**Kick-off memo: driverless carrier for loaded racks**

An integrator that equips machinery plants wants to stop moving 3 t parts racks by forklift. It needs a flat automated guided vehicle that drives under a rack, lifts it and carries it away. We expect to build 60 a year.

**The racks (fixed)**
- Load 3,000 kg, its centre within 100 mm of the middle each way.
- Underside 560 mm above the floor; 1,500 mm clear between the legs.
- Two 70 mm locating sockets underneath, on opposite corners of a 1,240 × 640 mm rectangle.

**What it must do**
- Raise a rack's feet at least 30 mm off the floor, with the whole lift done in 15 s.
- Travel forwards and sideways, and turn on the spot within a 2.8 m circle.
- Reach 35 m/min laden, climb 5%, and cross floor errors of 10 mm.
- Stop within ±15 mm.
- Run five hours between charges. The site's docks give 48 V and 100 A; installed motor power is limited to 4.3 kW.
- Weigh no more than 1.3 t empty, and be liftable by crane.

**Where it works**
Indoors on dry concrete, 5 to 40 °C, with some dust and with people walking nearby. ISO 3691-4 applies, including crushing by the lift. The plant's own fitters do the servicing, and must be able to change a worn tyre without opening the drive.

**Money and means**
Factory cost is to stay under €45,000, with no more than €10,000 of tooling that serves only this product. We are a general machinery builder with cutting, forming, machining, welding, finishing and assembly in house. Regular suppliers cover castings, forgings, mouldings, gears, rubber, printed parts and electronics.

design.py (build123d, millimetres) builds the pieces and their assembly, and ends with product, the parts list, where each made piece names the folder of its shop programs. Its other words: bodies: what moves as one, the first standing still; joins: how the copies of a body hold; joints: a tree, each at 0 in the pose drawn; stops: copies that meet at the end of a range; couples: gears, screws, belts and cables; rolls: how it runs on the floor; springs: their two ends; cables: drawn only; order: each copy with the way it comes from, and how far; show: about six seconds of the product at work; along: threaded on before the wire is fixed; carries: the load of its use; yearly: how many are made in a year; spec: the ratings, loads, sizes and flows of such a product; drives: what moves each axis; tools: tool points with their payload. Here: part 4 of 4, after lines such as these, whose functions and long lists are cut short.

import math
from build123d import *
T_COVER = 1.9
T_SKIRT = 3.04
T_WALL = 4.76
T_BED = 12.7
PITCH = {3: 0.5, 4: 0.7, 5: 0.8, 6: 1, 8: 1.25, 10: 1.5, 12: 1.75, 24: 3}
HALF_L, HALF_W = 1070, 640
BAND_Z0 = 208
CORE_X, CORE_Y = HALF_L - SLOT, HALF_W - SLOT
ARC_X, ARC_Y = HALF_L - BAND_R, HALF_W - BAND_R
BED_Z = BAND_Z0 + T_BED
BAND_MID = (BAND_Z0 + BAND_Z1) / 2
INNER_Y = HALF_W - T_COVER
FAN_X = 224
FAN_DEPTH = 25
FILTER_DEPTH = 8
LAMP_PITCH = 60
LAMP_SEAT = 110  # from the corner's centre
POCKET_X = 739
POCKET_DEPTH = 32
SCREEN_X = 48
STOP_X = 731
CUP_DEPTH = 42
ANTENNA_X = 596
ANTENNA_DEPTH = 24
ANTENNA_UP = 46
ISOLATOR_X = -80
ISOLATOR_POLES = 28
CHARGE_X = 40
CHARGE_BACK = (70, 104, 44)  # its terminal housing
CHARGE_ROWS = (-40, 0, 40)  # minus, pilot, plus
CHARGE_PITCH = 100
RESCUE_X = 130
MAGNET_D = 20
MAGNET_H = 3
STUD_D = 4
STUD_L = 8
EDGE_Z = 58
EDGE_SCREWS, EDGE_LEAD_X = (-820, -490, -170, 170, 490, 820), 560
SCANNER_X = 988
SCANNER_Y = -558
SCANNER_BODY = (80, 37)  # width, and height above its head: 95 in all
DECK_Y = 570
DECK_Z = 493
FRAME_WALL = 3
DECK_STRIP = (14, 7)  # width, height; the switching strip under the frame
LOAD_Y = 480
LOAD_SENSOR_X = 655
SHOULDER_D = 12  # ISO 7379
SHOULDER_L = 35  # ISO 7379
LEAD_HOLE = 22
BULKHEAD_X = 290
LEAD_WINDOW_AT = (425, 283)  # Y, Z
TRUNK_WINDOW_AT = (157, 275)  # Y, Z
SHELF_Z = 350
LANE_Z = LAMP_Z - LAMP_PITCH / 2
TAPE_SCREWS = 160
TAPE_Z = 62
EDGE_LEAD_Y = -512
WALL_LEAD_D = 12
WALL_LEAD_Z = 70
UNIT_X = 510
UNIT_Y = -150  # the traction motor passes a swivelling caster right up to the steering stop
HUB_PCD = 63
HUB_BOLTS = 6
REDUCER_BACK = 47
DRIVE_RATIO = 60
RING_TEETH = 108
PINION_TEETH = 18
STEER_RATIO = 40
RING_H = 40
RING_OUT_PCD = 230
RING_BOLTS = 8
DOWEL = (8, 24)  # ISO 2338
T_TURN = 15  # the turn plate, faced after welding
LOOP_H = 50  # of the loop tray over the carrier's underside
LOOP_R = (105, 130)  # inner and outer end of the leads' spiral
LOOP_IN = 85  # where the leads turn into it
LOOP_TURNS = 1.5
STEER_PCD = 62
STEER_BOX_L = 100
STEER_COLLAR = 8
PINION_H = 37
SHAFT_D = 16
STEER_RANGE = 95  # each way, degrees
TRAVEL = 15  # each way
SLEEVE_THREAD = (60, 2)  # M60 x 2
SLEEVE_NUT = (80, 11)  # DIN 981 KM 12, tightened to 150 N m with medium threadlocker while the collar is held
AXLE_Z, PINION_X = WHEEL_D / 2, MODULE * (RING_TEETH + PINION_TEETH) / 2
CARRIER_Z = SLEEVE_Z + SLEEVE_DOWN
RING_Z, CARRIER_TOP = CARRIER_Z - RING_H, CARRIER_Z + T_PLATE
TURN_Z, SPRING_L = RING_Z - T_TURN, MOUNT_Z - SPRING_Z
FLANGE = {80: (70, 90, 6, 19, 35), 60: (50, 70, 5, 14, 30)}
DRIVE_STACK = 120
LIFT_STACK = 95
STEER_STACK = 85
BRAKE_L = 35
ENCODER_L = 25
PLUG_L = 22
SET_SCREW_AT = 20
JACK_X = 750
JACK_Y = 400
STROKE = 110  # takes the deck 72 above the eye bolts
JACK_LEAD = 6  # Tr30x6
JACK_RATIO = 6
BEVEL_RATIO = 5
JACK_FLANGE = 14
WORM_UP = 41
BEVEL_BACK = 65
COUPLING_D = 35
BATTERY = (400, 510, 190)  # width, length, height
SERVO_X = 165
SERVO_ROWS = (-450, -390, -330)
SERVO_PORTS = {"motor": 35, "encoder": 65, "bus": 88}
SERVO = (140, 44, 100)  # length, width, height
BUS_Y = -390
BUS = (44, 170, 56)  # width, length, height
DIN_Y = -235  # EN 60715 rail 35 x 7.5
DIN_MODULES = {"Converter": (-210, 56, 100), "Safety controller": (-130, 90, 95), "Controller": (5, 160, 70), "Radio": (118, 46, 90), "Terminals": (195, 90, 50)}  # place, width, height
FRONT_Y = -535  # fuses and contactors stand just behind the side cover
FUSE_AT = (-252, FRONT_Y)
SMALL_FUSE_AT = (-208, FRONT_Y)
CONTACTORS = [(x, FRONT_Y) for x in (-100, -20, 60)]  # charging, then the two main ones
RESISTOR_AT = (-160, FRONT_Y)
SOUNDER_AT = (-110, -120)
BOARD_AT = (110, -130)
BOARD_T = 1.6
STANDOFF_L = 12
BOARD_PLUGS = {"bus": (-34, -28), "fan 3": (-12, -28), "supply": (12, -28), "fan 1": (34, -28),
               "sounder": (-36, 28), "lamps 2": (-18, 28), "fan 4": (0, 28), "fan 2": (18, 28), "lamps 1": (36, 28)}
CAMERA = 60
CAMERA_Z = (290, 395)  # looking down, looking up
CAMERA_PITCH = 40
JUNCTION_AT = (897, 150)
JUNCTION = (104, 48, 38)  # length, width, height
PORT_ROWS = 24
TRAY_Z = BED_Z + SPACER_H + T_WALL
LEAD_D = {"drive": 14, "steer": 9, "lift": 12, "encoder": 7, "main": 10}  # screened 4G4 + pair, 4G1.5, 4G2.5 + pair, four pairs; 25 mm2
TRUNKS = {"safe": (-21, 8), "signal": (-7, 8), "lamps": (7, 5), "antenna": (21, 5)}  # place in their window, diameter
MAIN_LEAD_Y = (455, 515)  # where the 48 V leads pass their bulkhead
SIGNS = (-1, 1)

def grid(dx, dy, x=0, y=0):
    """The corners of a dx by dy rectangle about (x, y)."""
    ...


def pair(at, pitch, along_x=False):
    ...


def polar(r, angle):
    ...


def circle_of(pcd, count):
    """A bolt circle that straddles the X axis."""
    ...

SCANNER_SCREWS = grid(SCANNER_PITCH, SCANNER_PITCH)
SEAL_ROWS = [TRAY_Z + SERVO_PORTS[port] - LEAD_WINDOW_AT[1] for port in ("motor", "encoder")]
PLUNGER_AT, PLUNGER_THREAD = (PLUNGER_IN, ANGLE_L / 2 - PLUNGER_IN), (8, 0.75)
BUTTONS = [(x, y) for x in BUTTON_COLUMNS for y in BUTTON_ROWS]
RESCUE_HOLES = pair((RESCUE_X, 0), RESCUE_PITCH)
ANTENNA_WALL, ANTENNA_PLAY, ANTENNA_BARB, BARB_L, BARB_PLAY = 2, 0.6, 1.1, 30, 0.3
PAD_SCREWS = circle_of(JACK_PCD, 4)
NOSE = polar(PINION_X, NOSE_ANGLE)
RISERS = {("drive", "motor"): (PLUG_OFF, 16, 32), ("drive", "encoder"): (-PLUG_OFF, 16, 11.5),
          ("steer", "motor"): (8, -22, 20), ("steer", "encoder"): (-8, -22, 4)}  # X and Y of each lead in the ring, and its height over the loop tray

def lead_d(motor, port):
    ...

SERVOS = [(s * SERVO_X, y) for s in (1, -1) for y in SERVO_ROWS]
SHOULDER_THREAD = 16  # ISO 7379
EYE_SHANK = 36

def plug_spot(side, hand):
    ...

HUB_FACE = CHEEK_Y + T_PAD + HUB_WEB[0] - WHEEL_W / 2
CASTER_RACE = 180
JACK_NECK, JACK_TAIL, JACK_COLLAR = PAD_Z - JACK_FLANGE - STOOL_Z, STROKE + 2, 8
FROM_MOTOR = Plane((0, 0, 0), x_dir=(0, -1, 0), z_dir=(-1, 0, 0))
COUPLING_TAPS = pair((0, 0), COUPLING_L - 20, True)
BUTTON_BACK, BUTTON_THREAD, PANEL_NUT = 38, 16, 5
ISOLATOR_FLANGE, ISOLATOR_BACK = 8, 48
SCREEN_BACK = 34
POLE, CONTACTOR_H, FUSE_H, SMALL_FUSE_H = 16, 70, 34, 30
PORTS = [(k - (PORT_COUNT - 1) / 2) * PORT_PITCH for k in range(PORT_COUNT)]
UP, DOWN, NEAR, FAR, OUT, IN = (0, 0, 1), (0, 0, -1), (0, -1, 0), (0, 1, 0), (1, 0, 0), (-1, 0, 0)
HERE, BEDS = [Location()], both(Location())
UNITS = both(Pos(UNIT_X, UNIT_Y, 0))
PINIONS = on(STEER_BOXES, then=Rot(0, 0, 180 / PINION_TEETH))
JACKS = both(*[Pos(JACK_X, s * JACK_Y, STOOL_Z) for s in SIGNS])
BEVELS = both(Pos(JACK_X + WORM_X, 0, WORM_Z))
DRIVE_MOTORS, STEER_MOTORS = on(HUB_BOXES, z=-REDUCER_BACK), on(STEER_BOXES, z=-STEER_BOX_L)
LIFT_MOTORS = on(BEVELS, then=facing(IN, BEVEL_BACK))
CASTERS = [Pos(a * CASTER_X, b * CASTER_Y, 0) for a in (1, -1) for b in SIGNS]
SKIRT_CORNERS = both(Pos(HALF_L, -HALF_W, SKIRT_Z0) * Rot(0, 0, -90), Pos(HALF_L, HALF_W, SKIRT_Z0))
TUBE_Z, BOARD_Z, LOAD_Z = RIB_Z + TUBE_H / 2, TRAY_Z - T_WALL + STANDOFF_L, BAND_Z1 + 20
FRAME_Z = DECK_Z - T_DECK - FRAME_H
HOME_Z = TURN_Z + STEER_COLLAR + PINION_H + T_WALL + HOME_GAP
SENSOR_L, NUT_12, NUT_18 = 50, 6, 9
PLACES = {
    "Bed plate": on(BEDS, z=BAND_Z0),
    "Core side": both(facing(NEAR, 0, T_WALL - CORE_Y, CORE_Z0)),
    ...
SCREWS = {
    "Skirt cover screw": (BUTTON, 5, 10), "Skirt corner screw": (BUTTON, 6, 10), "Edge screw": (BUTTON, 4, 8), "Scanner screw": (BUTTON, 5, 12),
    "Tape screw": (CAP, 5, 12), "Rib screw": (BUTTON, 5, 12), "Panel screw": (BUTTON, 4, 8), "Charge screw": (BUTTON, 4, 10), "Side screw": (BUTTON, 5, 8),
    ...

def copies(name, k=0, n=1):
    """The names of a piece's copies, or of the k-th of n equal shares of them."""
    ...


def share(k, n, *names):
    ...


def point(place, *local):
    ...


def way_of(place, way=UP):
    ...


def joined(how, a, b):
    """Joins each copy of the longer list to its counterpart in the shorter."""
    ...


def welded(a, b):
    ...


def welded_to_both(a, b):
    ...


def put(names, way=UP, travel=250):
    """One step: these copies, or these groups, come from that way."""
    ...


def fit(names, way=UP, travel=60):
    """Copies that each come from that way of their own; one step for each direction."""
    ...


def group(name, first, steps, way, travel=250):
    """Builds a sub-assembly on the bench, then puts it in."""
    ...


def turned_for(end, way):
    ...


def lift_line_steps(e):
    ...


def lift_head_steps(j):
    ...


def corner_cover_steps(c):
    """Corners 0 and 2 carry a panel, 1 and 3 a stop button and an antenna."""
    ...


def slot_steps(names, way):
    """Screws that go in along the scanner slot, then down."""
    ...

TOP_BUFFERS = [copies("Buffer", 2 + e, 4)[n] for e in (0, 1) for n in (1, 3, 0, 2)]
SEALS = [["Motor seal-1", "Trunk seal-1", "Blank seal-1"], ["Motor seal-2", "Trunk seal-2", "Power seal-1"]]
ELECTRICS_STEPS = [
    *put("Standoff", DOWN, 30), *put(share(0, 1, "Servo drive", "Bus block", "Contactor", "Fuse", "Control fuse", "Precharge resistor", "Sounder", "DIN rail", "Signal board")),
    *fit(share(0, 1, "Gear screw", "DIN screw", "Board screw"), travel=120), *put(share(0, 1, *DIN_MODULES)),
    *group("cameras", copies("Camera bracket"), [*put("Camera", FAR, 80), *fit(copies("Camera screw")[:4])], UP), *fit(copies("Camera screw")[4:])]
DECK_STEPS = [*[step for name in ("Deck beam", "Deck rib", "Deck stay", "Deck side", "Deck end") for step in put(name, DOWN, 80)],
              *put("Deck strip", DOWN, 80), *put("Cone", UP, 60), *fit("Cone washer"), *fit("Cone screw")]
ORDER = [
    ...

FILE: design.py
    *put("Sleeve nut"), *put("Spring shim"), *put("Spring"),
    *[step for k in range(4) for step in group(f"spring mount {k + 1}", copies("Spring mount", k, 4), put(TOP_BUFFERS[2 * k:2 * k + 2], DOWN, 60), UP)],
    *fit("Draw bolt", travel=80), *fit("Mount screw", travel=250),
    *fit("Guide bush", travel=160), *fit("Bush screw", travel=140),
    *[step for e in (0, 1) for step in group(f"lift line {e + 1}", share(e, 2, "Bevel gearbox", "Bevel output", "Bevel input"), lift_line_steps(e), UP)],
    *fit("Jack bolt", travel=160), *fit("Bevel screw", travel=140),
    *[step for j in range(4) for step in group(f"lift head {j + 1}", copies("Lift pad", j, 4), lift_head_steps(j), UP)], *fit("Pad screw"),
    *[step for e in (0, 1) for step in group(f"end switches {e + 1}", copies("Switch bracket", e, 2), [*fit(copies("End switch", e, 2)), *fit(copies("End switch nut", e, 2))], turned_for(e, IN), 120)],
    *fit("Bracket screw"),
    *put(["Camera pane-1"]), *put("Junction box"), *fit("Junction screw", travel=240),
    *put("Spacer"), *group("electrics", copies("Electrics plate"), ELECTRICS_STEPS, UP, 280), *fit("Plate screw", travel=220),
    *put("Battery slide", FAR, 620), *fit("Slide screw", travel=230), *put("Battery", FAR, 620), *fit("Battery screw", travel=100), *fit("Plunger"),
    *[step for c in range(4) for step in group(f"corner cover {c + 1}", copies("Stop corner" if c % 2 else "Panel corner", c // 2, 2), corner_cover_steps(c), UP)],
    *fit("Rib screw", travel=240),
    *[step for e in (0, 1) for step in (
        *group(f"side cover {e + 1}", copies("Side cover", e, 2), [
            *fit(copies("Fan filter", e, 2), DOWN), *fit(copies("Fan", e, 2), DOWN), *fit(copies("Fan guard", e, 2), DOWN), *fit(copies("Fan screw", e, 2)), *fit(copies("Fan nut", e, 2))], turned_for(e, NEAR)),
        *group(f"end roof {e + 1}", copies("End roof", e, 2), [*fit(copies("Load sensor", e, 2)), *fit(copies("Load sensor nut", e, 2))], UP))],
    *fit("Side screw"), *fit("End panel"), *fit("End bolt"), *group("middle roof", copies("Middle roof"), [*put(["Camera pane-2"], DOWN), *put("Deck rest")], UP), *fit("Roof screw"),
    *fit(copies("Magnet", 1, 2), UP), *fit("Side hatch"), *fit("Skirt cover", OUT),
    *[step for e in (0, 1) for step in group(f"end hatch {e + 1}", copies("End hatch", e, 2), fit(copies("Hatch stud", e, 2), DOWN), turned_for(e, OUT), 60)],
    *[step for e in (0, 1) for step in (*fit(copies("Skirt cover screw", 2 * e, 4)), *slot_steps(copies("Skirt cover screw", 2 * e + 1, 4), turned_for(e, OUT)))],
    *[step for k in range(4) for step in group(f"skirt corner {k + 1}", copies("Skirt corner", k, 4), put(copies("Skirt corner top", k, 4)), way_of(SKIRT_CORNERS[k], (*polar(1, 45), 0)))],
    *fit("Skirt corner screw"), *fit("Edge rail"), *fit("Edge screw"), *fit("Contact edge"),
    *group("deck", copies("Deck plate"), DECK_STEPS, UP), *fit("Deck screw", travel=80), *fit("Eye bolt")]

JOINS = [
    # Frame, skirts and deck: MIG fillets and butts; covers: TIG, ground flush. The deck is stitch-welded and then straightened to 2 over its length
    ["Bed plate-1", "Bed plate-2", "weld"],
    *[j for name in ("Side beam", "Core side", "Bay floor") for j in welded_to_both(name, "Bed plate")],
    *welded_to_both("Cross beam", "Side beam"), *welded_to_both("Core side", "Core end"),
    *[j for name in ("Cross beam", "Core end", "Bulkhead", "Right post", "End wall", "Eye post", "Stool leg", "Pedestal", "Lead bridge") for j in welded(name, "Bed plate")],
    *welded("Lead shelf", "Bulkhead"), *welded("Left post", copies("Bed plate")[::-1]), *welded("Side rail", "Left post"), *welded("Side rail", "Right post"), *welded("Stool leg", "Stool top"),
    *welded("Battery rail", "Bed plate"), *welded("Battery stop", copies("Bed plate")[::-1]),
    *welded("Side sill", "Core side"), *welded("Side sill", "Side skirt"), *welded("End skirt", "Core end"), *welded("Skirt backing", "End skirt"),
    *welded([f"Skirt lug-{n}" for n in (2, 7, 3, 6)], "Side skirt"), *welded([f"Skirt lug-{n}" for n in (1, 4, 5, 8)], "End skirt"),
    *welded("Skirt tab", share(0, 1, "Side skirt", "End skirt")), *welded("Skirt corner top", "Skirt corner"),
    *[j for name in ("Corner rib", "Foot rib", "Hatch tab") for j in welded(name, [c for e in (0, 1) for c in share(e, 2, "Panel corner", "Stop corner")])],
    *welded("Lamp plate", "Corner rib"), *welded("Lamp plate", "Foot rib"), *welded("Panel pocket", "Panel corner"), *welded("Stop cup", "Stop corner"),
    *[j for name in ("Deck side", "Deck end", "Deck beam", "Deck rib", "Deck stay") for j in welded(name, "Deck plate")],
    *welded_to_both("Deck side", "Deck end"), *welded_to_both("Deck beam", "Deck side"), *welded_to_both("Deck rib", "Deck beam"),
    *welded("Cheek", "Turn plate"), *welded("Gusset", "Cheek"), *welded("Gusset", "Turn plate"), *welded("Lead guard", "Turn plate"),
    *joined("snap", "Circlip", "Guide sleeve"), *joined("press", "Ring dowel", "Turn plate"), *joined("press", "Lead relief", "Inner ring"),
    *joined("glue", "Tyre", "Tyre band"),  # cast onto its band by the tyre's maker
    *joined("press", "Standoff", "Electrics plate"), *joined("press", "Panel nut", "Panel pocket"), *joined("press", "Edge nut", "Side skirt"),
    *joined("press", "Skirt cover nut", "Skirt backing"), *joined("press", "Hatch stud", "End hatch"),
    *joined("glue", "Deck cushion", "Lift pad"), *joined("glue", "Deck rest", "Middle roof"), *joined("glue", "Deck strip", share(0, 1, "Deck side", "Deck end")),
    *joined("glue", copies("Buffer", 0, 2), "Bed plate"), *joined("glue", TOP_BUFFERS, "Spring mount"), *joined("glue", SEALS[0] + SEALS[1], "Bulkhead"),
    *joined("press", "Wall grommet", [c for e in (0, 1) for c in share(e, 2, "Core side", "Core end")]),
    *joined("press", "Skirt grommet", "Side skirt"), *joined("press", "Bed grommet", "Bed plate"), *joined("glue", "Camera pane", ["Bed plate-1", "Middle roof-1"]),
    *joined("glue", "Charge strip", "Charge block"),  # potted in by the contact plate's maker
    *joined("glue", "Display", "Touch panel"), *joined("glue", "Magnet", share(0, 1, "Hatch tab", "Skirt tab")), *joined("magnet", "Magnet", share(0, 1, "Hatch", "Side hatch", "End hatch")),
    *joined("snap", "Antenna pocket", "Stop corner"), *joined("snap", "Contact edge", "Edge rail"), *joined("snap", share(0, 1, *DIN_MODULES), "DIN rail"),
    *joined("snap", "Touch panel", "Control panel")]  # held by the four screw clips that it is sold with

BODIES = {"frame": [], "deck": [
    *share(0, 1, "Deck plate", "Deck side", "Deck end", "Deck beam", "Deck rib", "Deck stay", "Deck screw", "Cone", "Cone washer", "Cone screw", "Lift pad", "Pad screw",
           "Deck cushion", "Deck strip", "Jack screw", "Lift flag", "Flag screw"), *copies("Guide rod", 1, 2), *copies("Rod screw", 1, 2)]}
JOINTS = [{"name": "lift", "type": "slide", "on": "frame", "moves": "deck", "at": [0, 0, DECK_Z], "axis": UP, "range": [0, STROKE]}]
STOPS = [{"joint": "lift", "at": z, "between": ["Jack screw-1", "Jack housing-1"]} for z in (0, STROKE)]
COUPLES, DRIVES = [], []


def hinge(name, parent, members, at, axis, **more):
    BODIES[name] = members
    JOINTS.append({"name": name, "type": "hinge", "on": parent, "moves": name, "at": at, "axis": list(axis), **more})


def geared(follows, drive, ratio, between, **more):
    COUPLES.append({"follows": follows, "drive": drive, "ratio": ratio, "between": between, **(more or {"unit": True})})


for e in (0, 1):
    n, of = e + 1, lambda *names: share(e, 2, *names)
    BODIES[f"carrier {n}"] = of("Carrier", "Stop post", "Stop screw", "Home switch", "Home switch nut", "Ring gear", "Ring gear screw",
                                "Guide sleeve", "Ball bushing", "Circlip", "Sleeve nut", "Spring shim", "Loop tray", "Tray screw")
    JOINTS.append({"name": f"suspension {n}", "type": "slide", "on": "frame", "moves": f"carrier {n}", "at": point(UNITS[e], 0, 0, CARRIER_Z), "axis": UP, "range": [-TRAVEL, TRAVEL]})
    STOPS += [{"joint": f"suspension {n}", "at": s * TRAVEL, "between": [of("Guide sleeve")[0], copies("Buffer", e + 1 + s, 4)[0]]} for s in SIGNS]
    hinge(f"steer {n}", f"carrier {n}", of("Inner ring", "Inner ring screw", "Lead relief", "Turn plate", "Cheek", "Gusset", "Hub gearbox", "Hub gearbox screw", "Drive stator", "Drive brake",
                                           "Drive encoder", "Drive motor screw", "Steer gearbox", "Steer gearbox screw", "Steer stator", "Steer encoder", "Steer motor screw",
                                           "Ring dowel", "Lead guard"),
          point(UNITS[e], 0, 0, RING_Z + RING_H / 2), UP, range=[-STEER_RANGE, STEER_RANGE])
    hinge(f"wheel {n}", f"steer {n}", of("Hub output", "Wheel hub", "Tyre", "Tyre band", "Tyre screw", "Wheel screw"), point(UNITS[e], 0, 0, AXLE_Z), FAR)
    hinge(f"drive rotor {n}", f"steer {n}", of("Drive rotor", "Hub input", "Drive set screw"), point(DRIVE_MOTORS[e]), FAR)
    hinge(f"pinion {n}", f"steer {n}", of("Steer output", "Pinion", "Pinion washer", "Pinion screw"), point(PINIONS[e]), UP)
    hinge(f"steer rotor {n}", f"steer {n}", of("Steer rotor", "Steer input", "Steer set screw"), point(STEER_MOTORS[e]), UP)
    hinge(f"lift shaft {n}", "frame", of("Bevel output", "Cross shaft", "Key", "Coupling", "Coupling screw", "Jack worm"), point(BEVELS[e]), turned_for(e, FAR))
    hinge(f"lift rotor {n}", "frame", of("Lift rotor", "Bevel input", "Lift set screw"), point(LIFT_MOTORS[e]), turned_for(e, OUT))
    for j in (2 * e, 2 * e + 1):
        hinge(f"jack nut {j + 1}", "frame", copies("Jack wheel", j, 4), point(JACKS[j], 0, 0, WORM_UP), UP)
        geared(f"jack nut {j + 1}", "lift", -360 / JACK_LEAD, share(j, 4, "Jack wheel", "Jack screw"))
    geared(f"lift shaft {n}", f"jack nut {2 * e + 1}", JACK_RATIO, share(2 * e, 4, "Jack worm", "Jack wheel"))  # the same shaft turns the second jack too
    geared(f"lift rotor {n}", f"lift shaft {n}", BEVEL_RATIO, of("Bevel input", "Bevel output"))
    geared(f"drive rotor {n}", f"wheel {n}", DRIVE_RATIO, of("Hub input", "Hub output"))
    geared(f"pinion {n}", f"steer {n}", RING_TEETH / PINION_TEETH, of("Pinion", "Ring gear"), planet=True)
    geared(f"steer rotor {n}", f"pinion {n}", STEER_RATIO, of("Steer input", "Steer output"))
    DRIVES += [{"joint": f"wheel {n}", "by": of("Drive stator", "Drive rotor"), "rated": 172, "peak": 430, "speed": 300, "brake": True},  # 3.18 N m motor, 60:1
               {"joint": f"steer {n}", "by": of("Steer stator", "Steer rotor"), "rated": 244, "peak": 480, "speed": 75, "brake": False},  # 1.27 N m motor, 240:1
               {"joint": "lift", "by": of("Lift stator", "Lift rotor"), "rated": 20000, "peak": 40000, "speed": 10, "brake": True}]  # 2.39 N m motor, 5:1, two jacks: half the deck, in step with the other end
for k, caster in enumerate(CASTERS):
    hinge(f"caster swivel {k + 1}", "frame", copies("Caster fork", k, 4), point(caster, 0, 0, CASTER_RACE), UP)
    hinge(f"caster wheel {k + 1}", f"caster swivel {k + 1}", copies("Caster wheel", k, 4), point(PLACES["Caster wheel"][k]), FAR)  # the twin wheels turn separately

# Rails. 48 V: battery (150 Ah, 150 A) - isolator - 125 A fuse - two main contactors - bus block with its branch fuses - six drives; red and black 25 mm2.
#   A 10 A fuse ahead of the contactors feeds the converter and the precharge module, which has only the drives' capacitors to fill. Both poles are insulated from the frame.
#   Charging, 100 A: the dock's collector - plus strip - charging contactor - 125 A fuse - isolator - battery. That contactor closes only while the dock's pilot
#   is on the middle strip, which also holds the traction drives' torque off; undocked or isolated, the strips are dead.
#   24 V, 10 A: converter - fused terminals - controller, safety controller, radio, signal board, and by a thin grey lead the logic and encoders of all six drives.
# Motors. Each has its own drive (30 A, 70 A peak), an orange power lead and a green lead to its safety encoder. Traction, 26 A, 65 A peak: outer row of drives.
#   Steering, 11 A, 22 A peak: middle row. Lift, 20 A, 40 A peak: inner row. The brakes (24 V, 0.5 A) hang on their drives' outputs, by a pair in the power lead.
#   One violet lead runs from the controller through all drives to the safety controller. It carries CAN, both torque-off channels and the brakes' 24 V,
#   and by CANopen Safety it gives the safety controller each wheel's speed and steering angle and the deck's height.
# Safety inputs. Six buttons, two edges, two scanners, the deck strip, home and end switches, pilot and release key - junction box of their end - yellow trunk - safety controller.
#   It selects the scanners' fields by speed and direction; the narrow field that passes between a rack's legs is allowed only below a monitored 0.1 m/s.
#   A scanner's trip is a monitored ramp by the motors (SS1, 0.3 m/s2, or 0.6 in that narrow field): torque goes off and the brakes close at standstill, and the contactors stay in.
#   A button or an edge starts the same ramp and then drops both contactors; the brakes stop a moving vehicle only if a ramp fails, and are tested once a shift.
#   The deck strip stops the lift and sends it up again; it is muted in the last 5 of the way down, when no finger fits under it.
# Rescue. The release key holds all torque off and puts the 24 V of the rescue inlet, by a pair of the yellow trunk and the violet lead, straight on both traction brakes,
#   so that a dead vehicle can be towed.
# Sensors. Tape and load sensors, and the touch panel with its six buttons - junction box - grey trunk - controller.
#   Cameras and battery management go straight to the controller, the antennas to the radio.
# Signal board, 24 V, 1.3 A: four lamps by way of the junction boxes, four fans and the sounder. Each fan's lead has a slack loop and a plug at the fan.
# Leads end in keyed plugs or ring lugs, and are tied to the bridges, to the shelves and to one another; plugs, lugs and ties are left out
PLUS, MINUS, POWER, FEEDBACK, SAFE, DATA, SIGNAL = [f"{colour} plastic" for colour in ("red", "black", "orange", "green", "yellow", "#6a3fa0", "grey")]
CABLE_BEND, TRUNK_Z, SLOT_Z = 3.15, TRUNK_WINDOW_AT[1], TURN_Z + T_TURN / 2
LANES = {"motor": BULKHEAD_X + 38, "encoder": BULKHEAD_X + 21}
CABLES = []


def station(body, p, way):
    return [body, [round(v, 2) for v in p], [round(v, 4) + 0 for v in way]]


def rounded(d, corners, body="frame"):
    """Points and headings of a lead that runs through corners and bends at each."""
    points = [Vector(c) for c in corners]
    ways = [(b - a).normalized() for a, b in zip(points, points[1:])]
    stations = [(points[0], ways[0])]
    for p, a, b in zip(points[1:], ways, ways[1:]):
        run = CABLE_BEND * d * math.tan(math.radians(a.get_angle(b)) / 2)
        stations += [(p - a * run, a), (p + b * run, b)]
    return [station(body, p, way) for p, way in (*stations, (points[-1], ways[-1]))]


def wound(e, body, centre, first, turns, radii, heights):
    """Points and headings of a lead that winds to the left round centre, from the angle first, and from one radius and height to the other."""
    stations, quarters = [], round(4 * turns)
    for k in range(quarters + 1):
        r, z = [a + (b - a) * k / quarters for a, b in (radii, heights)]
        place = BEDS[e] * Pos(*centre, z) * Rot(0, 0, first + 90 * k)
        stations.append(station(body, point(place, r, 0, 0), way_of(place, FAR)))
    return stations


def lead(d, finish, *corners, start=()):
    """A cable on the frame; start is a first stretch on what moves, from which it runs over freely."""
    CABLES.append({"d": d, "finish": finish, "through": [*start, *rounded(d, corners)]})


def at(z, p):
    return p[0], p[1], z


def hop(d, finish, a, z, b):
    lead(d, finish, a, at(z, a), at(z, b), b)


def socket(name, x, row=1):
    middle, _, h = DIN_MODULES[name]
    return middle + x, DIN_Y + 35 * row, TRAY_Z + h


def board_plug(name):
    return BOARD_AT[0] + BOARD_PLUGS[name][0], BOARD_AT[1] + BOARD_PLUGS[name][1], BOARD_Z + BOARD_T


def of_end(e, *corners):
    return [tuple(point(BEDS[e], *c)) for c in corners]


def to_junction(e, d, finish, column, row, *corners, **more):
    """Corners with None for X lie in the lane of the socket."""
    x, y = JUNCTION_AT[0] + PORTS[column], JUNCTION_AT[1] + row * PORT_ROWS / 2
    lead(d, finish, *of_end(e, *[(x if c[0] is None else c[0], *c[1:]) for c in corners], (x, y, LANE_Z), (x, y, BED_Z + JUNCTION[2])), **more)


def motor_plug(motors, side, hand, z):
    return tuple(point(motors[0], *plug_spot(side, hand), PLUG_L - z))


def to_drive(e, motor, port, *corners, **more):
    """Along the shelf at the height of the last corner, down, and through the motor seal into a drive."""
    lane, y, z = LANES[port], SERVO_ROWS[("drive", "steer", "lift").index(motor)] * (1, -1)[e], TRAY_Z + SERVO_PORTS[port]
    lead(lead_d(motor, port), POWER if port == "motor" else FEEDBACK,
         *of_end(e, *corners, (lane, y, corners[-1][2]), (lane, y, z), (SERVO_X + SERVO[0] / 2 + 2, y, z)), **more)


def through_ring(e, motor, port, *corners):
    """Along the turn plate's slot and up through the slewing ring; then 1.5 m lie loose, in a spiral on the loop tray that opens and closes as the wheel steers."""
    (x, y, over), d, lane, way = RISERS[motor, port], lead_d(motor, port), LANES[port], (-1, 1)[e]
    x, y, z, inner, out, bend = UNIT_X + x, UNIT_Y + y, CARRIER_Z + LOOP_H + over, UNIT_X - LOOP_IN, UNIT_Y + LOOP_R[1], CABLE_BEND * d + 1
    carrier = f"carrier {e + 1}"
    to_drive(e, motor, port, (lane, out + way * 170, z), start=[
        *rounded(d, of_end(e, *corners, (x, y, SLOT_Z), (x, y, CARRIER_Z)), f"steer {e + 1}"),
        *rounded(d, of_end(e, (x, y, z - bend), (x, y, z), (inner, y, z), (inner, y - bend, z)), carrier)[1:-1],
        *wound(e, carrier, (UNIT_X, UNIT_Y), -90, LOOP_TURNS, LOOP_R, (z, z)),
        *rounded(d, of_end(e, (UNIT_X, out, z), (lane, out, z), (lane, out + way * bend, z)), carrier)[1:-1]])


for e in (0, 1):
    for hand, port in ((1, "motor"), (-1, "encoder")):
        x, y, z = plug = motor_plug(DRIVE_MOTORS, 80, hand, DRIVE_STACK + (BRAKE_L + ENCODER_L) * (hand < 0))
        through_ring(e, "drive", port, plug, (x, UNIT_Y + 129, z), (x, UNIT_Y + 99, SLOT_Z))
        x, y, z = plug = motor_plug(STEER_MOTORS, 60, hand, STEER_STACK + ENCODER_L * (hand < 0))
        slot = (UNIT_X + RISERS["steer", port][0], UNIT_Y - 111)  # beside the gearbox, 70 from the tyre
        through_ring(e, "steer", port, plug, (x, y, 125), (x + 4 * hand, UNIT_Y - 123 + 5 * hand, 178 - 13 * hand), at(220 - 5 * hand, slot), at(SLOT_Z, slot))
        x, y, z = plug = motor_plug(LIFT_MOTORS, 80, hand, LIFT_STACK + (BRAKE_L + ENCODER_L) * (hand < 0))
        x, across, level = 725 - 10 * hand, 200 + (20, -20)[e] * (hand < 0), SHELF_Z + lead_d("lift", port) / 2
        to_drive(e, "lift", port, plug, (x, y, z), (x, across, z - 25 * (hand < 0)), (600, across, level), (LANES[port], across, level))

    for row in SIGNS:
        for column, finish, z in ((4, SIGNAL, LANE_Z), (5, SAFE, LANE_Z + LAMP_PITCH)):
            back = (LAMP_SEAT - BUTTON_BACK) / math.sqrt(2)
            y = row * (ARC_Y - ARC_X + JUNCTION_AT[0] + PORTS[column])
            descent = [(None, row * 400, z), (None, row * 300, LANE_Z)] * (z > LANE_Z)
            to_junction(e, 5, finish, column, row, (ARC_X + back, row * (ARC_Y + back), z), (None, y, z), *descent)
    x, y, z = UNIT_X + NOSE[0], UNIT_Y + NOSE[1], HOME_Z + SENSOR_L
    to_junction(e, 4, SAFE, 1, -1, (x, -410, 355), (x, -440, 355), (580, -440, 330), (660, -440, 250), (None, -448, 250), (None, -448, LANE_Z),
                start=rounded(4, of_end(e, (x, y, z), (x, y, z + 14), (x, y - 14, z + 14)), f"carrier {e + 1}"))
    x, y = EDGE_LEAD_X, EDGE_LEAD_Y
    to_junction(e, 5, SAFE, 2, -1, (x, -HALF_W - 4.7, EDGE_Z), (x, -600, EDGE_Z), (x, -570, WALL_LEAD_Z), (x, y, WALL_LEAD_Z), (x, y, 245), (x + 45, -545, 245), (None, -545, 245), (None, -545, LANE_Z))
    to_junction(e, 6, SAFE, 3, -1, (SCANNER_X, SCANNER_Y, BAND_Z0 + SCANNER_BODY[1] + 12), (SCANNER_X, SCANNER_Y, 280), (None, -505, 280), (None, -450, LANE_Z))
    to_junction(e, 5, SIGNAL, 6, -1, (CORE_X, 0, TAPE_Z), (None, 0, TAPE_Z), (None, 0, LANE_Z))
    x = LOAD_SENSOR_X
    to_junction(e, 4, SIGNAL, 0, 1, (x, LOAD_Y, LOAD_Z - SENSOR_L), (x, LOAD_Y, 380), (x, 448, 300), (x, 448, 255), (None, 448, 255), (None, 448, LANE_Z))
    to_junction(e, 4, SAFE, 1, 1, (STOP_X, HALF_W - CUP_DEPTH - BUTTON_BACK, BAND_MID), (STOP_X, 545, BAND_MID), (STOP_X, 545, 270), (None, 545, 270), (None, 545, LANE_Z))
    for k in (0, 1):
        x, y, z = point(PLACES["End switch"][k], 0, 0, SENSOR_L)
        across = 240 + 12 * k
        to_junction(e, 4, SAFE, 2 + k, 1, (x, y, z), (x - 20, y, z), (x - 20, across, 325), (None, across, 325), (None, 205, LANE_Z))

    # Trunks and antenna lead: through the trunk seal, up, and across the middle bay
    for name, finish, levels, ends in (("safe", SAFE, (418, 372), (socket("Safety controller", 20), socket("Safety controller", -36))),
                                       ("signal", SIGNAL, (350, 386), (socket("Controller", 34), socket("Controller", -50))),
                                       ("lamps", SIGNAL, (335, 318), (board_plug("lamps 1"), board_plug("lamps 2"))),
                                       ("antenna", MINUS, (400, 405), (socket("Radio", 15), socket("Radio", 4)))):
        place, d = TRUNKS[name]
        y, riser, low = TRUNK_WINDOW_AT[0] + place, (252 + 0.85 * place, 225)[e], BED_Z + 18
        first = [(JUNCTION_AT[0] - JUNCTION[0] / 2, y, low), (760, y, low), (680, y, TRUNK_Z)]
        if name == "antenna":
            z = BAND_MID + ANTENNA_UP
            first = [(ANTENNA_X, HALF_W + ANTENNA_WALL - ANTENNA_DEPTH - 14, z), (ANTENNA_X, 560, z), (ANTENNA_X, 300, TRUNK_Z), (500, y, TRUNK_Z)]
        past = ([(riser, -100, levels[e])], [])[e]
        lead(d, finish, *of_end(e, *first, (riser, y, TRUNK_Z), (riser, y, levels[e])), *past, at(levels[e], ends[e]), ends[e])

# The deck strip's lead comes down through a pad's window as a coiled cord, which stretches with the lift
COIL_R, COIL_AT, COIL_Z, COIL_TURNS = 14, (JACK_X - 47, JACK_Y + 95), (415, 345), 8
x, y, z, middle = COIL_AT[0] - COIL_R, COIL_AT[1], FRAME_Z - DECK_STRIP[1] / 2, sum(COIL_Z) / 2
to_junction(0, 4, SAFE, 6, 1, (x, y - 5, COIL_Z[1]), (x, 460, COIL_Z[1]), (672, 460, 325), (672, 460, 245), (None, 460, 245), (None, 460, LANE_Z), start=[
    *rounded(4, [(x, DECK_Y - 2 * FRAME_WALL - DECK_STRIP[0], z), (x, y + 20, z), (x, y + 20, COIL_Z[0]), (x, y + 5, COIL_Z[0])], "deck"),
    *wound(0, "deck", COIL_AT, 180, COIL_TURNS / 2, (COIL_R, COIL_R), (COIL_Z[0], middle)),
    *wound(0, "frame", COIL_AT, 180, COIL_TURNS / 2, (COIL_R, COIL_R), (middle, COIL_Z[1]))[1:]])

# Operator panel
PANEL_BACK = POCKET_DEPTH - T_COVER - HALF_W
for k, (x, z) in enumerate(BUTTONS):
    x, z, y, end = POCKET_X + x, BAND_MID + z, -545 - 9 * (k // 3), POCKET_X + SCREEN_X - 45 - 30 * (k // 3)
    lead(4, SIGNAL, (x, PANEL_BACK + BUTTON_BACK, z), (x, y, z), (end, y, z), (end, PANEL_BACK + SCREEN_BACK, z))
to_junction(0, 7, DATA, 0, -1, (None, PANEL_BACK + SCREEN_BACK, LANE_Z))  # its Ethernet pairs go on in the grey trunk, under a screen of their own

# Service panel: the pilot and the rescue inlet go to the release key's terminals, and on from there in one lead
x, y, (inlet, key) = POCKET_X + RESCUE_X, PANEL_BACK + BUTTON_BACK, [BAND_MID + z for _, z in RESCUE_HOLES]
for start, end in (((POCKET_X + CHARGE_X, PANEL_BACK + CHARGE_BACK[2], BAND_MID), (x - 6, y, key + 3)), ((x, y, inlet), (x, y, key - 6))):
    lead(4, SAFE, *of_end(1, start, (start[0], -550, start[2]), (end[0], -550, end[2]), end))
to_junction(1, 6, SAFE, 0, -1, (x + 4, y, key + 4), (x + 4, -530, key + 4), (None, -470, LANE_Z))

# 48 V
MAIN, PLUG_X, CHANNEL_X = LEAD_D["main"], -BATTERY[0] / 2 - 16, FUSE_AT[0]
LOW, HIGH = [LEAD_WINDOW_AT[1] + z for z in SEAL_ROWS]
POLES = [(x + s * POLE, y, TRAY_Z + CONTACTOR_H) for x, y in CONTACTORS for s in SIGNS]
FUSE_OUT, FUSE_IN = [at(TRAY_Z + FUSE_H, p) for p in pair(FUSE_AT, 4 * POLE)]
BUS_PLUS, BUS_PRECHARGE, BUS_RETURN, BUS_MINUS = [(x, BUS_Y + y, TRAY_Z + BUS[2]) for x, y in ((12, -78), (-12, -40), (-12, 40), (-12, 70))]
(inner, outer), x, y, (low, high) = MAIN_LEAD_Y, -POCKET_X - ISOLATOR_X, -PANEL_BACK - ISOLATOR_BACK, [BAND_MID + s * ISOLATOR_POLES / 2 for s in SIGNS]
lead(MAIN, PLUS, (PLUG_X, outer, HIGH), (-520, outer, HIGH), (-595, outer, high), (x, outer, high), (x, y, high))
lead(MAIN, PLUS, (x, y, low), (x, outer, low), (-560, inner, LOW), (CHANNEL_X, inner, LOW), (CHANNEL_X, 300, LOW), (CHANNEL_X, 100, 320), at(320, FUSE_IN), FUSE_IN)
lead(MAIN, MINUS, (PLUG_X, 490, HIGH), (CHANNEL_X, 490, HIGH), (CHANNEL_X, 490, 428), (CHANNEL_X, -60, 428), at(428, BUS_MINUS), BUS_MINUS)
x, y, (low, _, high) = CHARGE_BACK[0] / 2 - POCKET_X - CHARGE_X, -PANEL_BACK - CHARGE_BACK[2] + 10, [BAND_MID + z for z in CHARGE_ROWS]
lead(MAIN, MINUS, (x, y, low), (-600, y, low), (-450, outer, LOW), (PLUG_X, outer, LOW))
lead(MAIN, PLUS, (x, y, high), (-600, y, high), (-420, inner, HIGH), (CHANNEL_X, inner, HIGH), (CHANNEL_X, 300, HIGH), (CHANNEL_X, 100, 345), (CHANNEL_X, -400, 345), at(345, POLES[0]), POLES[0])
hop(MAIN, PLUS, FUSE_OUT, 372, POLES[2])
for (a, y, z), (b, _, _) in (POLES[1:3], POLES[3:5]):
    lead(MAIN, PLUS, (a + 5, y, z - 6), (b - 5, y, z - 6))
hop(MAIN, PLUS, POLES[5], 340, BUS_PLUS)
x, y, z = FUSE_OUT
SMALL_FUSE_IN, TO_PRECHARGE, TO_CONVERTER = [(SMALL_FUSE_AT[0], FRONT_Y + 14 * k, TRAY_Z + SMALL_FUSE_H) for k in (-1, 0, 1)]
PRECHARGE_IN, PRECHARGE_OUT, PRECHARGE_RELAY = [(RESISTOR_AT[0], FRONT_Y + 18 * k, TRAY_Z + 18) for k in (-1, 0, 1)]
lead(4, PLUS, (x + 5, y, z - 4), (x + 20, y, z - 4), (x + 20, y, 292), at(292, SMALL_FUSE_IN), SMALL_FUSE_IN)
hop(4, PLUS, TO_CONVERTER, 358, socket("Converter", 0, -1))
hop(4, PLUS, TO_PRECHARGE, 300, PRECHARGE_IN)
hop(4, PLUS, PRECHARGE_OUT, 385, BUS_PRECHARGE)
hop(4, MINUS, BUS_RETURN, 372, socket("Converter", -15, -1))
for x, y in SERVOS:
    s = math.copysign(1, x)
    lead(9, POWER, (s * BUS[0] / 2, y, TRAY_Z + SERVO_PORTS["motor"]), (x - s * (SERVO[0] / 2 + 2), y, TRAY_Z + SERVO_PORTS["motor"]))

# 24 V, coils and data
for k, (name, x) in enumerate((("Radio", 12), ("Controller", 65), ("Safety controller", -36), ("Converter", 15))):
    hop(6, SIGNAL, socket("Terminals", 14 * k - 9, -1), 350 + 14 * k, socket(name, x, -1))
x, outer, middle, inner = SERVO_X - SERVO[0] / 2 - 2, *SERVO_ROWS
for d, finish, port, start, between in ((4, SIGNAL, "encoder", socket("Terminals", -23, -1), [(172, -297), (68, -297), (68, inner + 5)]),
                                        (5, DATA, "bus", socket("Controller", 45, -1), [(50, inner + 5)])):
    z = TRAY_Z + SERVO_PORTS[port]
    lead(d, finish, start, *[at(z, p) for p in (start, *between, (x, inner + 5))])
    for s in SIGNS:
        for a, b in ((inner, middle), (middle, outer)):
            lead(d, finish, (s * x, a - 5, z), (s * (x - 22), a - 5, z), (s * (x - 22), b + 5, z), (s * x, b + 5, z))
    lead(d, finish, (x, outer - 5, z), (-x, outer - 5, z))
end = socket("Safety controller", 32, -1)
lead(5, DATA, (-x, inner + 5, z), (20 - x, inner + 5, z), (20 - x, inner + 5, 356), at(356, end), end)
for k, (x, y) in enumerate(CONTACTORS):
    start = socket("Safety controller", 12 * k - 12, -1)
    lead(4, SAFE, start, at(364, start), (x, y + 47, 364), (x, y + 47, 270), (x, y + 30, 270))
hop(4, SAFE, socket("Safety controller", -24, -1), 364, PRECHARGE_RELAY)
hop(5, DATA, socket("Safety controller", 34), 348, socket("Controller", -66))
hop(5, DATA, socket("Controller", 72), 343, socket("Radio", -7))
hop(5, DATA, socket("Controller", 56), 325, board_plug("bus"))
hop(5, SIGNAL, socket("Terminals", 2), 305, board_plug("supply"))
lead(5, DATA, (PLUG_X, 485, LOW), (-236, 485, LOW), (-236, 0, LOW), (-200, -70, 398), at(398, socket("Controller", -30)), socket("Controller", -30))
for s, z in zip(SIGNS, CAMERA_Z):
    end = socket("Controller", 8 - 12 * s)
    lead(5, DATA, (CAMERA / 2, 0, z), (55, 0, z), (55, -70, z), (end[0], -130, 366 + 7 * s), at(366 + 7 * s, end), end)

# Fans and sounder
for s, near, far in ((1, "fan 1", "fan 2"), (-1, "fan 3", "fan 4")):
    x, y, z = s * (FAN_X + 45), INNER_Y - FILTER_DEPTH - FAN_DEPTH, BAND_MID + 52
    loop = [(x, y, z), (x, y - 25, z), (x, y - 25, z - 60), (x, y - 55, z - 60)]
    lead(4, SIGNAL, *[(x, -y, z) for x, y, z in loop], (x, 55 - y, 414), at(414, board_plug(near)), board_plug(near))
    lead(4, SIGNAL, *loop, (x, y - 55, z), (s * 215, y - 85, z), (s * 215, 10, z), (s * 150, -60, z + 32 * (s < 0)), at(z + 32 * (s < 0), board_plug(far)), board_plug(far))
x, y = SOUNDER_AT
lead(4, SIGNAL, (x + 28, y, TRAY_Z + 22), (x + 45, y, TRAY_Z + 22), (x + 45, y, 290), at(290, board_plug("sounder")), board_plug("sounder"))

S235, S355, DC01, C45 = "mild steel S235", "structural steel S355", "steel DC01", "steel C45"
ORANGE, GREY, BLACK, ZINC = "#ffab3d paint", "#47474b paint", "#26262a paint", "zinc steel"


def made(material, finish, *names, **more):
    return {name: {"folder": name.lower().replace(" ", "_"), "material": material, "finish": finish, **more} for name in names}


def bought(name, finish, material, grams, **more):
    return {"bought": name, "finish": finish, "material": material, "grams": grams, **more}


def taps(d, z0, z1, spots=((0, 0),), plane=Plane.XY, pitch=None, male=False):
    return [{"male": male, "d": d, "pitch": pitch or PITCH[d], "from": list(plane.from_local_coords((x, y, z0))), "to": list(plane.from_local_coords((x, y, z1)))} for x, y in spots]


def motor_taps(side, z, plane=Plane.XY):
    _, pcd, screw, _, _ = FLANGE[side]
    return taps(screw, z, z + 16, circle_of(pcd, 4), plane)


def hub_tap(side):
    shaft = FLANGE[side][3]
    return taps(5, shaft / 2 + 7.5, shaft / 2 - 0.5, [(0, SET_SCREW_AT)], Plane.XZ)


def panel_device(name, finish, grams):
    return bought(name, finish, "PA6", grams, threads=taps(22, 0, -BUTTON_THREAD, pitch=1.5, male=True))


def barrel(name, d, grams):
    return bought(name, "nickel", "brass C360", grams, threads=taps(d, 0, SENSOR_L - 6, pitch=1, male=True))


DRIVE_MOTOR = "servo motor 48 V 1 kW 3000 rpm, 80 flange, with 24 V 5 N m brake and PL d safety encoder"
LIFT_MOTOR = "servo motor 48 V 750 W 3000 rpm, 80 flange, with 24 V brake and PL d multi-turn safety encoder"
STEER_MOTOR = "servo motor 48 V 400 W 3000 rpm, 60 flange, with PL d multi-turn safety encoder"
HUB_BOX, STEER_BOX = "planetary wheel hub gearbox 60:1, 110 size, sealed", "planetary gearbox 40:1, 70 size, sealed"
BEVEL_BOX, JACK = "bevel gearbox 5:1 with two outputs", "worm gearbox jack 25 kN 6:1 with rising lead screw Tr30x6"
SLEWING, CASTER = "sealed four-point slewing bearing, 108 teeth module 2.5", "twin-wheel swivel castor 150 mm, 70 trail, crowned treads, 1600 kg"
SCANNER, SCREEN = "safety laser scanner 270 deg with switched fields, 80 x 80 x 95, 24 V 4 W", "7-inch touch panel 24 V 8 W with eight inputs"
PROXIMITY = "inductive proximity sensor M12, 24 V, flush, 4 mm range"
CHARGE = "charging contact plate 60 V 100 A with pilot"
TYRE = "bolt-on tyre 250 x 80 x 200, polyurethane 93 Shore A bonded to a flanged steel band"
PAINTED_HEADS = {"End bolt": ORANGE, "Fan screw": ORANGE, "Roof screw": ORANGE}
ALU = "aluminium A380"

PIECES = {
    **made(S355, GREY, "Bed plate", "Bulkhead", "Eye post", "Stool top", "Deck plate", "Deck side", "Deck end", "Deck beam", "Deck rib", "Deck stay"),
    **made(S235, GREY, "Core side", "Core end", "Side beam", "Cross beam", "Left post", "Right post", "Side rail", "End wall", "Stool leg", "Pedestal", "Battery rail",
           "Battery stop", "Side sill", "Side skirt", "End skirt", "Skirt backing", "Skirt cover", "Skirt lug", "Skirt corner", "Skirt corner top", "Side hatch", "End hatch", "Spring mount"),
    **made(S235, GREY, "Skirt tab", folder="hatch_tab"),  # cut with the hatch tabs, but painted with the frame
    **made(S235, ORANGE, "Hatch tab", "Corner rib", "Foot rib"),
    **made(DC01, ORANGE, "Panel corner", "Stop corner", "Hatch", "Panel pocket", "Stop cup", "Side cover", "End panel", "Middle roof", "End roof"),
    **made(S235, GREY, "Lamp plate"),  # masked and sprayed grey once its cover is coated
    **made(DC01, GREY, "Control panel", "Service panel", "Lead bridge", "Lead shelf", "Bay floor"),
    **made(DC01, BLACK, "Lead guard", "Loop tray"),
    **made(S355, BLACK, "Carrier", "Turn plate", "Cheek", "Gusset"),
    **made(S235, ZINC, "Lift pad", "Lift flag", "Switch bracket", "Cone washer", "Pinion washer", "Spacer", "Electrics plate", "Camera bracket", "Scanner bracket", "Spring shim"),
    **made(C45, "blackened steel", "Cone", "Cross shaft", "Wheel hub", "Stop post", "Guide sleeve"),
    **made("case-hardening steel 16MnCr5", "steel", "Pinion"),
    **made("hardened shaft steel", "steel", "Guide rod"),
    **made("HDPE", "white plastic", "Battery slide"),
    **made("spring steel", "blue paint", "Spring"),
    **made("rubber NBR", "black rubber", "Buffer", "Deck cushion", "Deck rest", "Lead relief", "Motor seal", "Power seal", "Trunk seal", "Blank seal"),
    **made("aluminium 6063-T6", "black anodised aluminium", "Edge rail"),
    **made("PA12", "#77777c plastic", "Antenna pocket"),
    **made("acrylic", "clear", "Camera pane"),
    **made("FR4", "green plastic", "Signal board"),
    **{name: {"bought": f"{kind} M{d}x{length}", "finish": PAINTED_HEADS.get(name, "blackened steel")} for name, (kind, d, length) in SCREWS.items()},
    **{name: {"bought": "ISO4035 M12x1"} for name in ("Antenna nut", "End switch nut", "Home switch nut")},
    "Load sensor nut": bought("thin nut M18x1", "nickel", "brass C360", 20, threads=taps(18, 0, NUT_18, pitch=1)),
    **{name: bought("panel nut M22x1.5", "black plastic", "PA6", 3, threads=taps(22, 0, PANEL_NUT, pitch=1.5)) for name in ("Corner nut", "Button nut", "Side stop nut")},
    **{name: {"bought": "ISO10511 M4"} for name in ("Fan nut", "Isolator nut")},
    **{name: {"bought": f"CLINCH M{d}"} for name, d in (("Panel nut", 4), ("Edge nut", 4), ("Skirt cover nut", 5))},
    "Hatch stud": {"bought": f"STUD M{STUD_D}x{STUD_L}", "finish": GREY},
    "Magnet": {"bought": f"MAGNET {MAGNET_D}x{MAGNET_H}"},
    "Deck screw": bought(f"shoulder screw ISO 7379, {SHOULDER_D} x {SHOULDER_L}, M10, class 12.9", GREY, "alloy steel 42CrMo4", 55,
                         threads=taps(10, -SHOULDER_L, -SHOULDER_L - SHOULDER_THREAD, male=True)),
    "Standoff": {"bought": f"STANDOFF M3x{STANDOFF_L}"},
    "Key": bought("parallel key DIN 6885 A 5x5x20", "steel", C45, 4),
    "Ring dowel": {"bought": f"ISO2338 {DOWEL[0]}x{DOWEL[1]}"},
    "Circlip": bought("internal circlip DIN 472, 47 x 1.75", "blackened steel", "spring steel", 8, flexible=True),
    "Sleeve nut": bought("slotted nut DIN 981 KM 12, M60x2", "steel", C45, 175, threads=taps(SLEEVE_THREAD[0], 0, SLEEVE_NUT[1], pitch=SLEEVE_THREAD[1])),
    "Ball bushing": bought("self-aligning linear ball bushing 30 x 47 x 68, 8.3 kN, sealed and greased for life", "steel", "bearing steel 100Cr6", 220),
    "Guide bush": bought("flanged oil-free guide bush 30 x 45 x 100, bronze with graphite plugs", "bronze", "phosphor bronze", 880),
    "Plunger": bought("index plunger M8x0.75 with 5 mm pin", "black plastic", "stainless steel 304", 15, threads=taps(PLUNGER_THREAD[0], 0, -5, pitch=PLUNGER_THREAD[1], male=True)),
    "Eye bolt": bought("eye bolt DIN 580 M24, 1.8 t", "chrome", S235, 870, threads=taps(24, 0, -EYE_SHANK, male=True)),

    "Drive stator": bought(DRIVE_MOTOR, BLACK, ALU, 2200), "Drive rotor": bought(DRIVE_MOTOR, "steel", C45, 1000),
    "Drive brake": bought(DRIVE_MOTOR, "steel", C45, 700), "Drive encoder": bought(DRIVE_MOTOR, "red plastic", "PA6-GF30", 120),
    "Lift stator": bought(LIFT_MOTOR, BLACK, ALU, 1800), "Lift rotor": bought(LIFT_MOTOR, "steel", C45, 850),
    "Lift brake": bought(LIFT_MOTOR, "steel", C45, 700), "Lift encoder": bought(LIFT_MOTOR, "red plastic", "PA6-GF30", 120),
    "Steer stator": bought(STEER_MOTOR, BLACK, ALU, 950), "Steer rotor": bought(STEER_MOTOR, "steel", C45, 380), "Steer encoder": bought(STEER_MOTOR, "red plastic", "PA6-GF30", 80),
    "Hub gearbox": bought(HUB_BOX, "steel", "ductile iron", 3600, threads=motor_taps(80, -REDUCER_BACK)),
    "Hub output": bought(HUB_BOX, "steel", "alloy steel 42CrMo4", 3000, threads=taps(10, HUB_FACE, HUB_FACE - 22, circle_of(HUB_PCD, HUB_BOLTS))),
    "Hub input": bought(HUB_BOX, "steel", "alloy steel 42CrMo4", 220, threads=hub_tap(80)),
    "Steer gearbox": bought(STEER_BOX, "aluminium", ALU, 1100, threads=motor_taps(60, -STEER_BOX_L) + taps(5, 0, -12, circle_of(STEER_PCD, 4))),
    "Steer output": bought(STEER_BOX, "steel", "alloy steel 42CrMo4", 650, threads=taps(5, STEER_COLLAR + PINION_H - 1, STEER_COLLAR + PINION_H - 15)),
    "Steer input": bought(STEER_BOX, "steel", "alloy steel 42CrMo4", 160, threads=hub_tap(60)),
    "Ring gear": bought(SLEWING, "steel", "alloy steel 42CrMo4", 7000, threads=taps(10, RING_H, RING_H - 20, circle_of(RING_OUT_PCD, RING_BOLTS))),
    "Inner ring": bought(SLEWING, "steel", "alloy steel 42CrMo4", 5000),
    "Tyre": bought(TYRE, "#b5451f plastic", "TPU", 1300), "Tyre band": bought(TYRE, "steel", S235, 3000),
    **{name: bought(f"push-in grommet for a {d} mm hole, {t:.0f} mm wall", "black rubber", "rubber EPDM", grams)
       for name, d, t, grams in (("Skirt grommet", WALL_LEAD_D, T_SKIRT, 1), ("Wall grommet", WALL_LEAD_D, T_WALL, 1), ("Bed grommet", LEAD_HOLE, T_BED, 4))},
    "Caster plate": bought(CASTER, ZINC, S235, 3400), "Caster fork": bought(CASTER, ZINC, S235, 4600), "Caster wheel": bought(CASTER, "#b5451f plastic", "TPU", 6000),
    "Jack housing": bought(JACK, "#2f5f9f paint", "ductile iron", 3400),
    "Jack screw": bought(JACK, "steel", C45, 1850, threads=taps(8, JACK_NECK + JACK_FLANGE, JACK_NECK, PAD_SCREWS)),
    "Jack wheel": bought(JACK, "bronze", "phosphor bronze", 800), "Jack worm": bought(JACK, "steel", "case-hardening steel 16MnCr5", 430),
    "Bevel gearbox": bought(BEVEL_BOX, "aluminium", ALU, 1900, threads=motor_taps(80, -BEVEL_BACK, FROM_MOTOR)),
    "Bevel output": bought(BEVEL_BOX, "steel", "case-hardening steel 16MnCr5", 420), "Bevel input": bought(BEVEL_BOX, "steel", "case-hardening steel 16MnCr5", 200, threads=hub_tap(80)),
    "Coupling": bought("jaw coupling 35 x 54 with keyed hubs, 25 N m", "aluminium", "aluminium 6061-T6", 120, threads=taps(5, COUPLING_D / 2, SHAFT_D / 2 - 0.5, COUPLING_TAPS, Plane.YZ)),

    "Scanner base": bought(SCANNER, "black plastic", ALU, 570, threads=taps(5, SCANNER_BODY[1], SCANNER_BODY[1] - 10, SCANNER_SCREWS)),
    "Scanner window": bought(SCANNER, "#1414d2 plastic", "PC", 230),
    "Tape sensor": bought("magnetic tape guidance sensor 24 V 1 W", "black plastic", "ABS", 250, threads=taps(5, 0, 10, pair((0, 0), TAPE_SCREWS, True))),
    "Contact edge": bought("safety contact edge 25 x 22, 8k2", "black rubber", "rubber EPDM", 700),
    "Deck strip": bought("self-adhesive safety switching strip 14 x 7, 8k2, made up as a frame", "black rubber", "rubber EPDM", 480),
    "Corner stop": panel_device("emergency stop button, 40 mm head and 58 mm collar, 2 NC", "#e01018 plastic", 70),
    "Side stop": panel_device("emergency stop button, 40 mm head, 2 NC", "#e01018 plastic", 55),
    "Corner lamp": panel_device("LED signal lamp 56 mm, 24 V 1 W", "#5ff5ee plastic", 50),
    "Selector": panel_device("selector switch 22 mm, 24 V 2 A", "black plastic", 40),
    "Push button": panel_device("push button 22 mm, 24 V 2 A", "#b4b4b8 plastic", 35),
    "Isolator": bought("battery isolator switch 60 V 200 A, lockable", "#c0281e plastic", "PA6-GF30 V0", 300),
    "Charge block": bought(CHARGE, "black plastic", "PA6-GF30 V0", 700, threads=taps(4, 0, 9, grid(CHARGE_PITCH, CHARGE_PITCH))),
    "Charge strip": bought(CHARGE, "copper", "copper", 85),
    "Release key": panel_device("key switch 22 mm, 24 V 4 A", "black plastic", 60),
    "Rescue inlet": panel_device("panel socket 22 mm with cap, 24 V 4 A", "black plastic", 30),
    "Touch panel": bought(SCREEN, "#3c3c40 plastic", "PC-ABS", 520), "Display": bought(SCREEN, "white plastic", "glass", 80),
    "Antenna": bought("Wi-Fi rod antenna with M12 stud", "black plastic", "ABS", 45, threads=taps(12, 0, -14, pitch=1, male=True)),
    "Fan": bought("fan 120 mm 24 V 5 W", "black plastic", "PBT-GF30", 170),  # blows in through the slots and its filter; the air leaves by the bulkheads' slots and the wheel wells
    "Fan guard": bought("wire finger guard for a 120 mm fan", "nickel", S235, 45),
    "Fan filter": bought("filter frame with a G3 mat for a 120 mm fan", "black plastic", "ABS", 35),
    "End switch": barrel(PROXIMITY, 12, 30), "Home switch": barrel(PROXIMITY, 12, 30),
    "Load sensor": barrel("diffuse photoelectric sensor M18, 24 V", 18, 50),
    "Camera": bought("code reading camera 24 V 4 W", BLACK, ALU, 220, threads=taps(4, CAMERA / 2, CAMERA / 2 - 10, pair((0, 0), CAMERA_PITCH, True), Plane.XZ)),
    "Battery": bought("LiFePO4 battery pack 48 V 150 Ah with protection BMS, thermistor and fuse", "#28508c paint", DC01, 78000),
    "Servo drive": bought("servo drive 48 V 30 A, 70 A peak, with 24 V logic supply, CANopen Safety (STO, SS1, SLS, safe position) and brake output", "black anodised aluminium", ALU, 800),
    "Bus block": bought("two-pole distribution block 160 A with branch fuses", "grey plastic", "PA6 V0", 520),
    "Contactor": bought("DC contactor 200 A, 24 V coil, with mirror contact", "black plastic", "PA6-GF30 V0", 430),
    "Fuse": bought("fuse 125 A 80 V in its holder", "black plastic", "PA6-GF30 V0", 140),
    "Control fuse": bought("fuse 10 A 80 V in its holder", "black plastic", "PA6-GF30 V0", 40),
    "Precharge resistor": bought("precharge module 47 ohm 50 W with relay", "brass", "aluminium 6063-T6", 60),
    "Sounder": bought("warning sounder 24 V 3 W", "black plastic", "ABS", 110),
    "Junction box": bought("passive junction box with 14 keyed sensor sockets, 24 V 4 A", "yellow plastic", "PBT-GF30", 260),
    "DIN rail": bought("DIN rail 35 x 7.5 x 520", ZINC, "galvanised steel DX51D", 180),
    "Converter": bought("isolated DC converter 48 V to 24 V 240 W", "aluminium", "aluminium 5052-H32", 700),
    "Safety controller": bought("safety controller 24 V 6 W, PL d", "yellow plastic", "PC", 450),
    "Controller": bought("vehicle controller 24 V 25 W with CAN and Ethernet", "#3c3c40 paint", ALU, 1100),
    "Radio": bought("Wi-Fi client with Ethernet switch 24 V 6 W", "blue plastic", "PC", 350),
    "Terminals": bought("fused terminal block row 24 V 10 A", "grey plastic", "PA6 V0", 220),
}

product = {
    "name": "Unit-load AGV, 3 t",
    "yearly": 60,
    "pieces": PIECES,
    "bodies": BODIES,
    "joins": JOINS,
    "joints": JOINTS,
    "stops": STOPS,
    "couples": COUPLES,
    "drives": DRIVES,
    "springs": [{"copy": copy, "from": [f"carrier {k // 4 + 1}", point(place)], "to": ["frame", point(place, 0, 0, SPRING_L)]} for k, (copy, place) in enumerate(zip(copies("Spring"), PLACES["Spring"]))],
    "rolls": {"along": OUT, "wheels": [*[[f"wheel {n}", f"Tyre-{n}"] for n in (1, 2)], *[[f"caster wheel {n}", f"Caster wheel-{n}"] for n in (1, 2, 3, 4)]]},
    "tools": [{"on": "Deck plate-1", "at": [0, 0, DECK_Z], "payload_kg": 3000}],
    "carries": [{"on": ["Deck plate-1"], "newtons": 29400}],
    "cables": CABLES,
    "order": ORDER,
    "show": [{"move": {"roll": 700}, "seconds": 1.5}, {"move": {"lift": STROKE}, "seconds": 1.2}, {"move": {"steer 1": 90, "steer 2": 90}, "seconds": 0.9},
             {"move": {"steer 1": 0, "steer 2": 0}, "seconds": 0.9}, {"move": {"roll": 0}, "seconds": 1.5}, {"move": {"lift": 0}, "seconds": 1}],
    "spec": {"size": [2 * HALF_L, None, None], "grams": 1000000, "volts": 48, "watts": 4300},
}
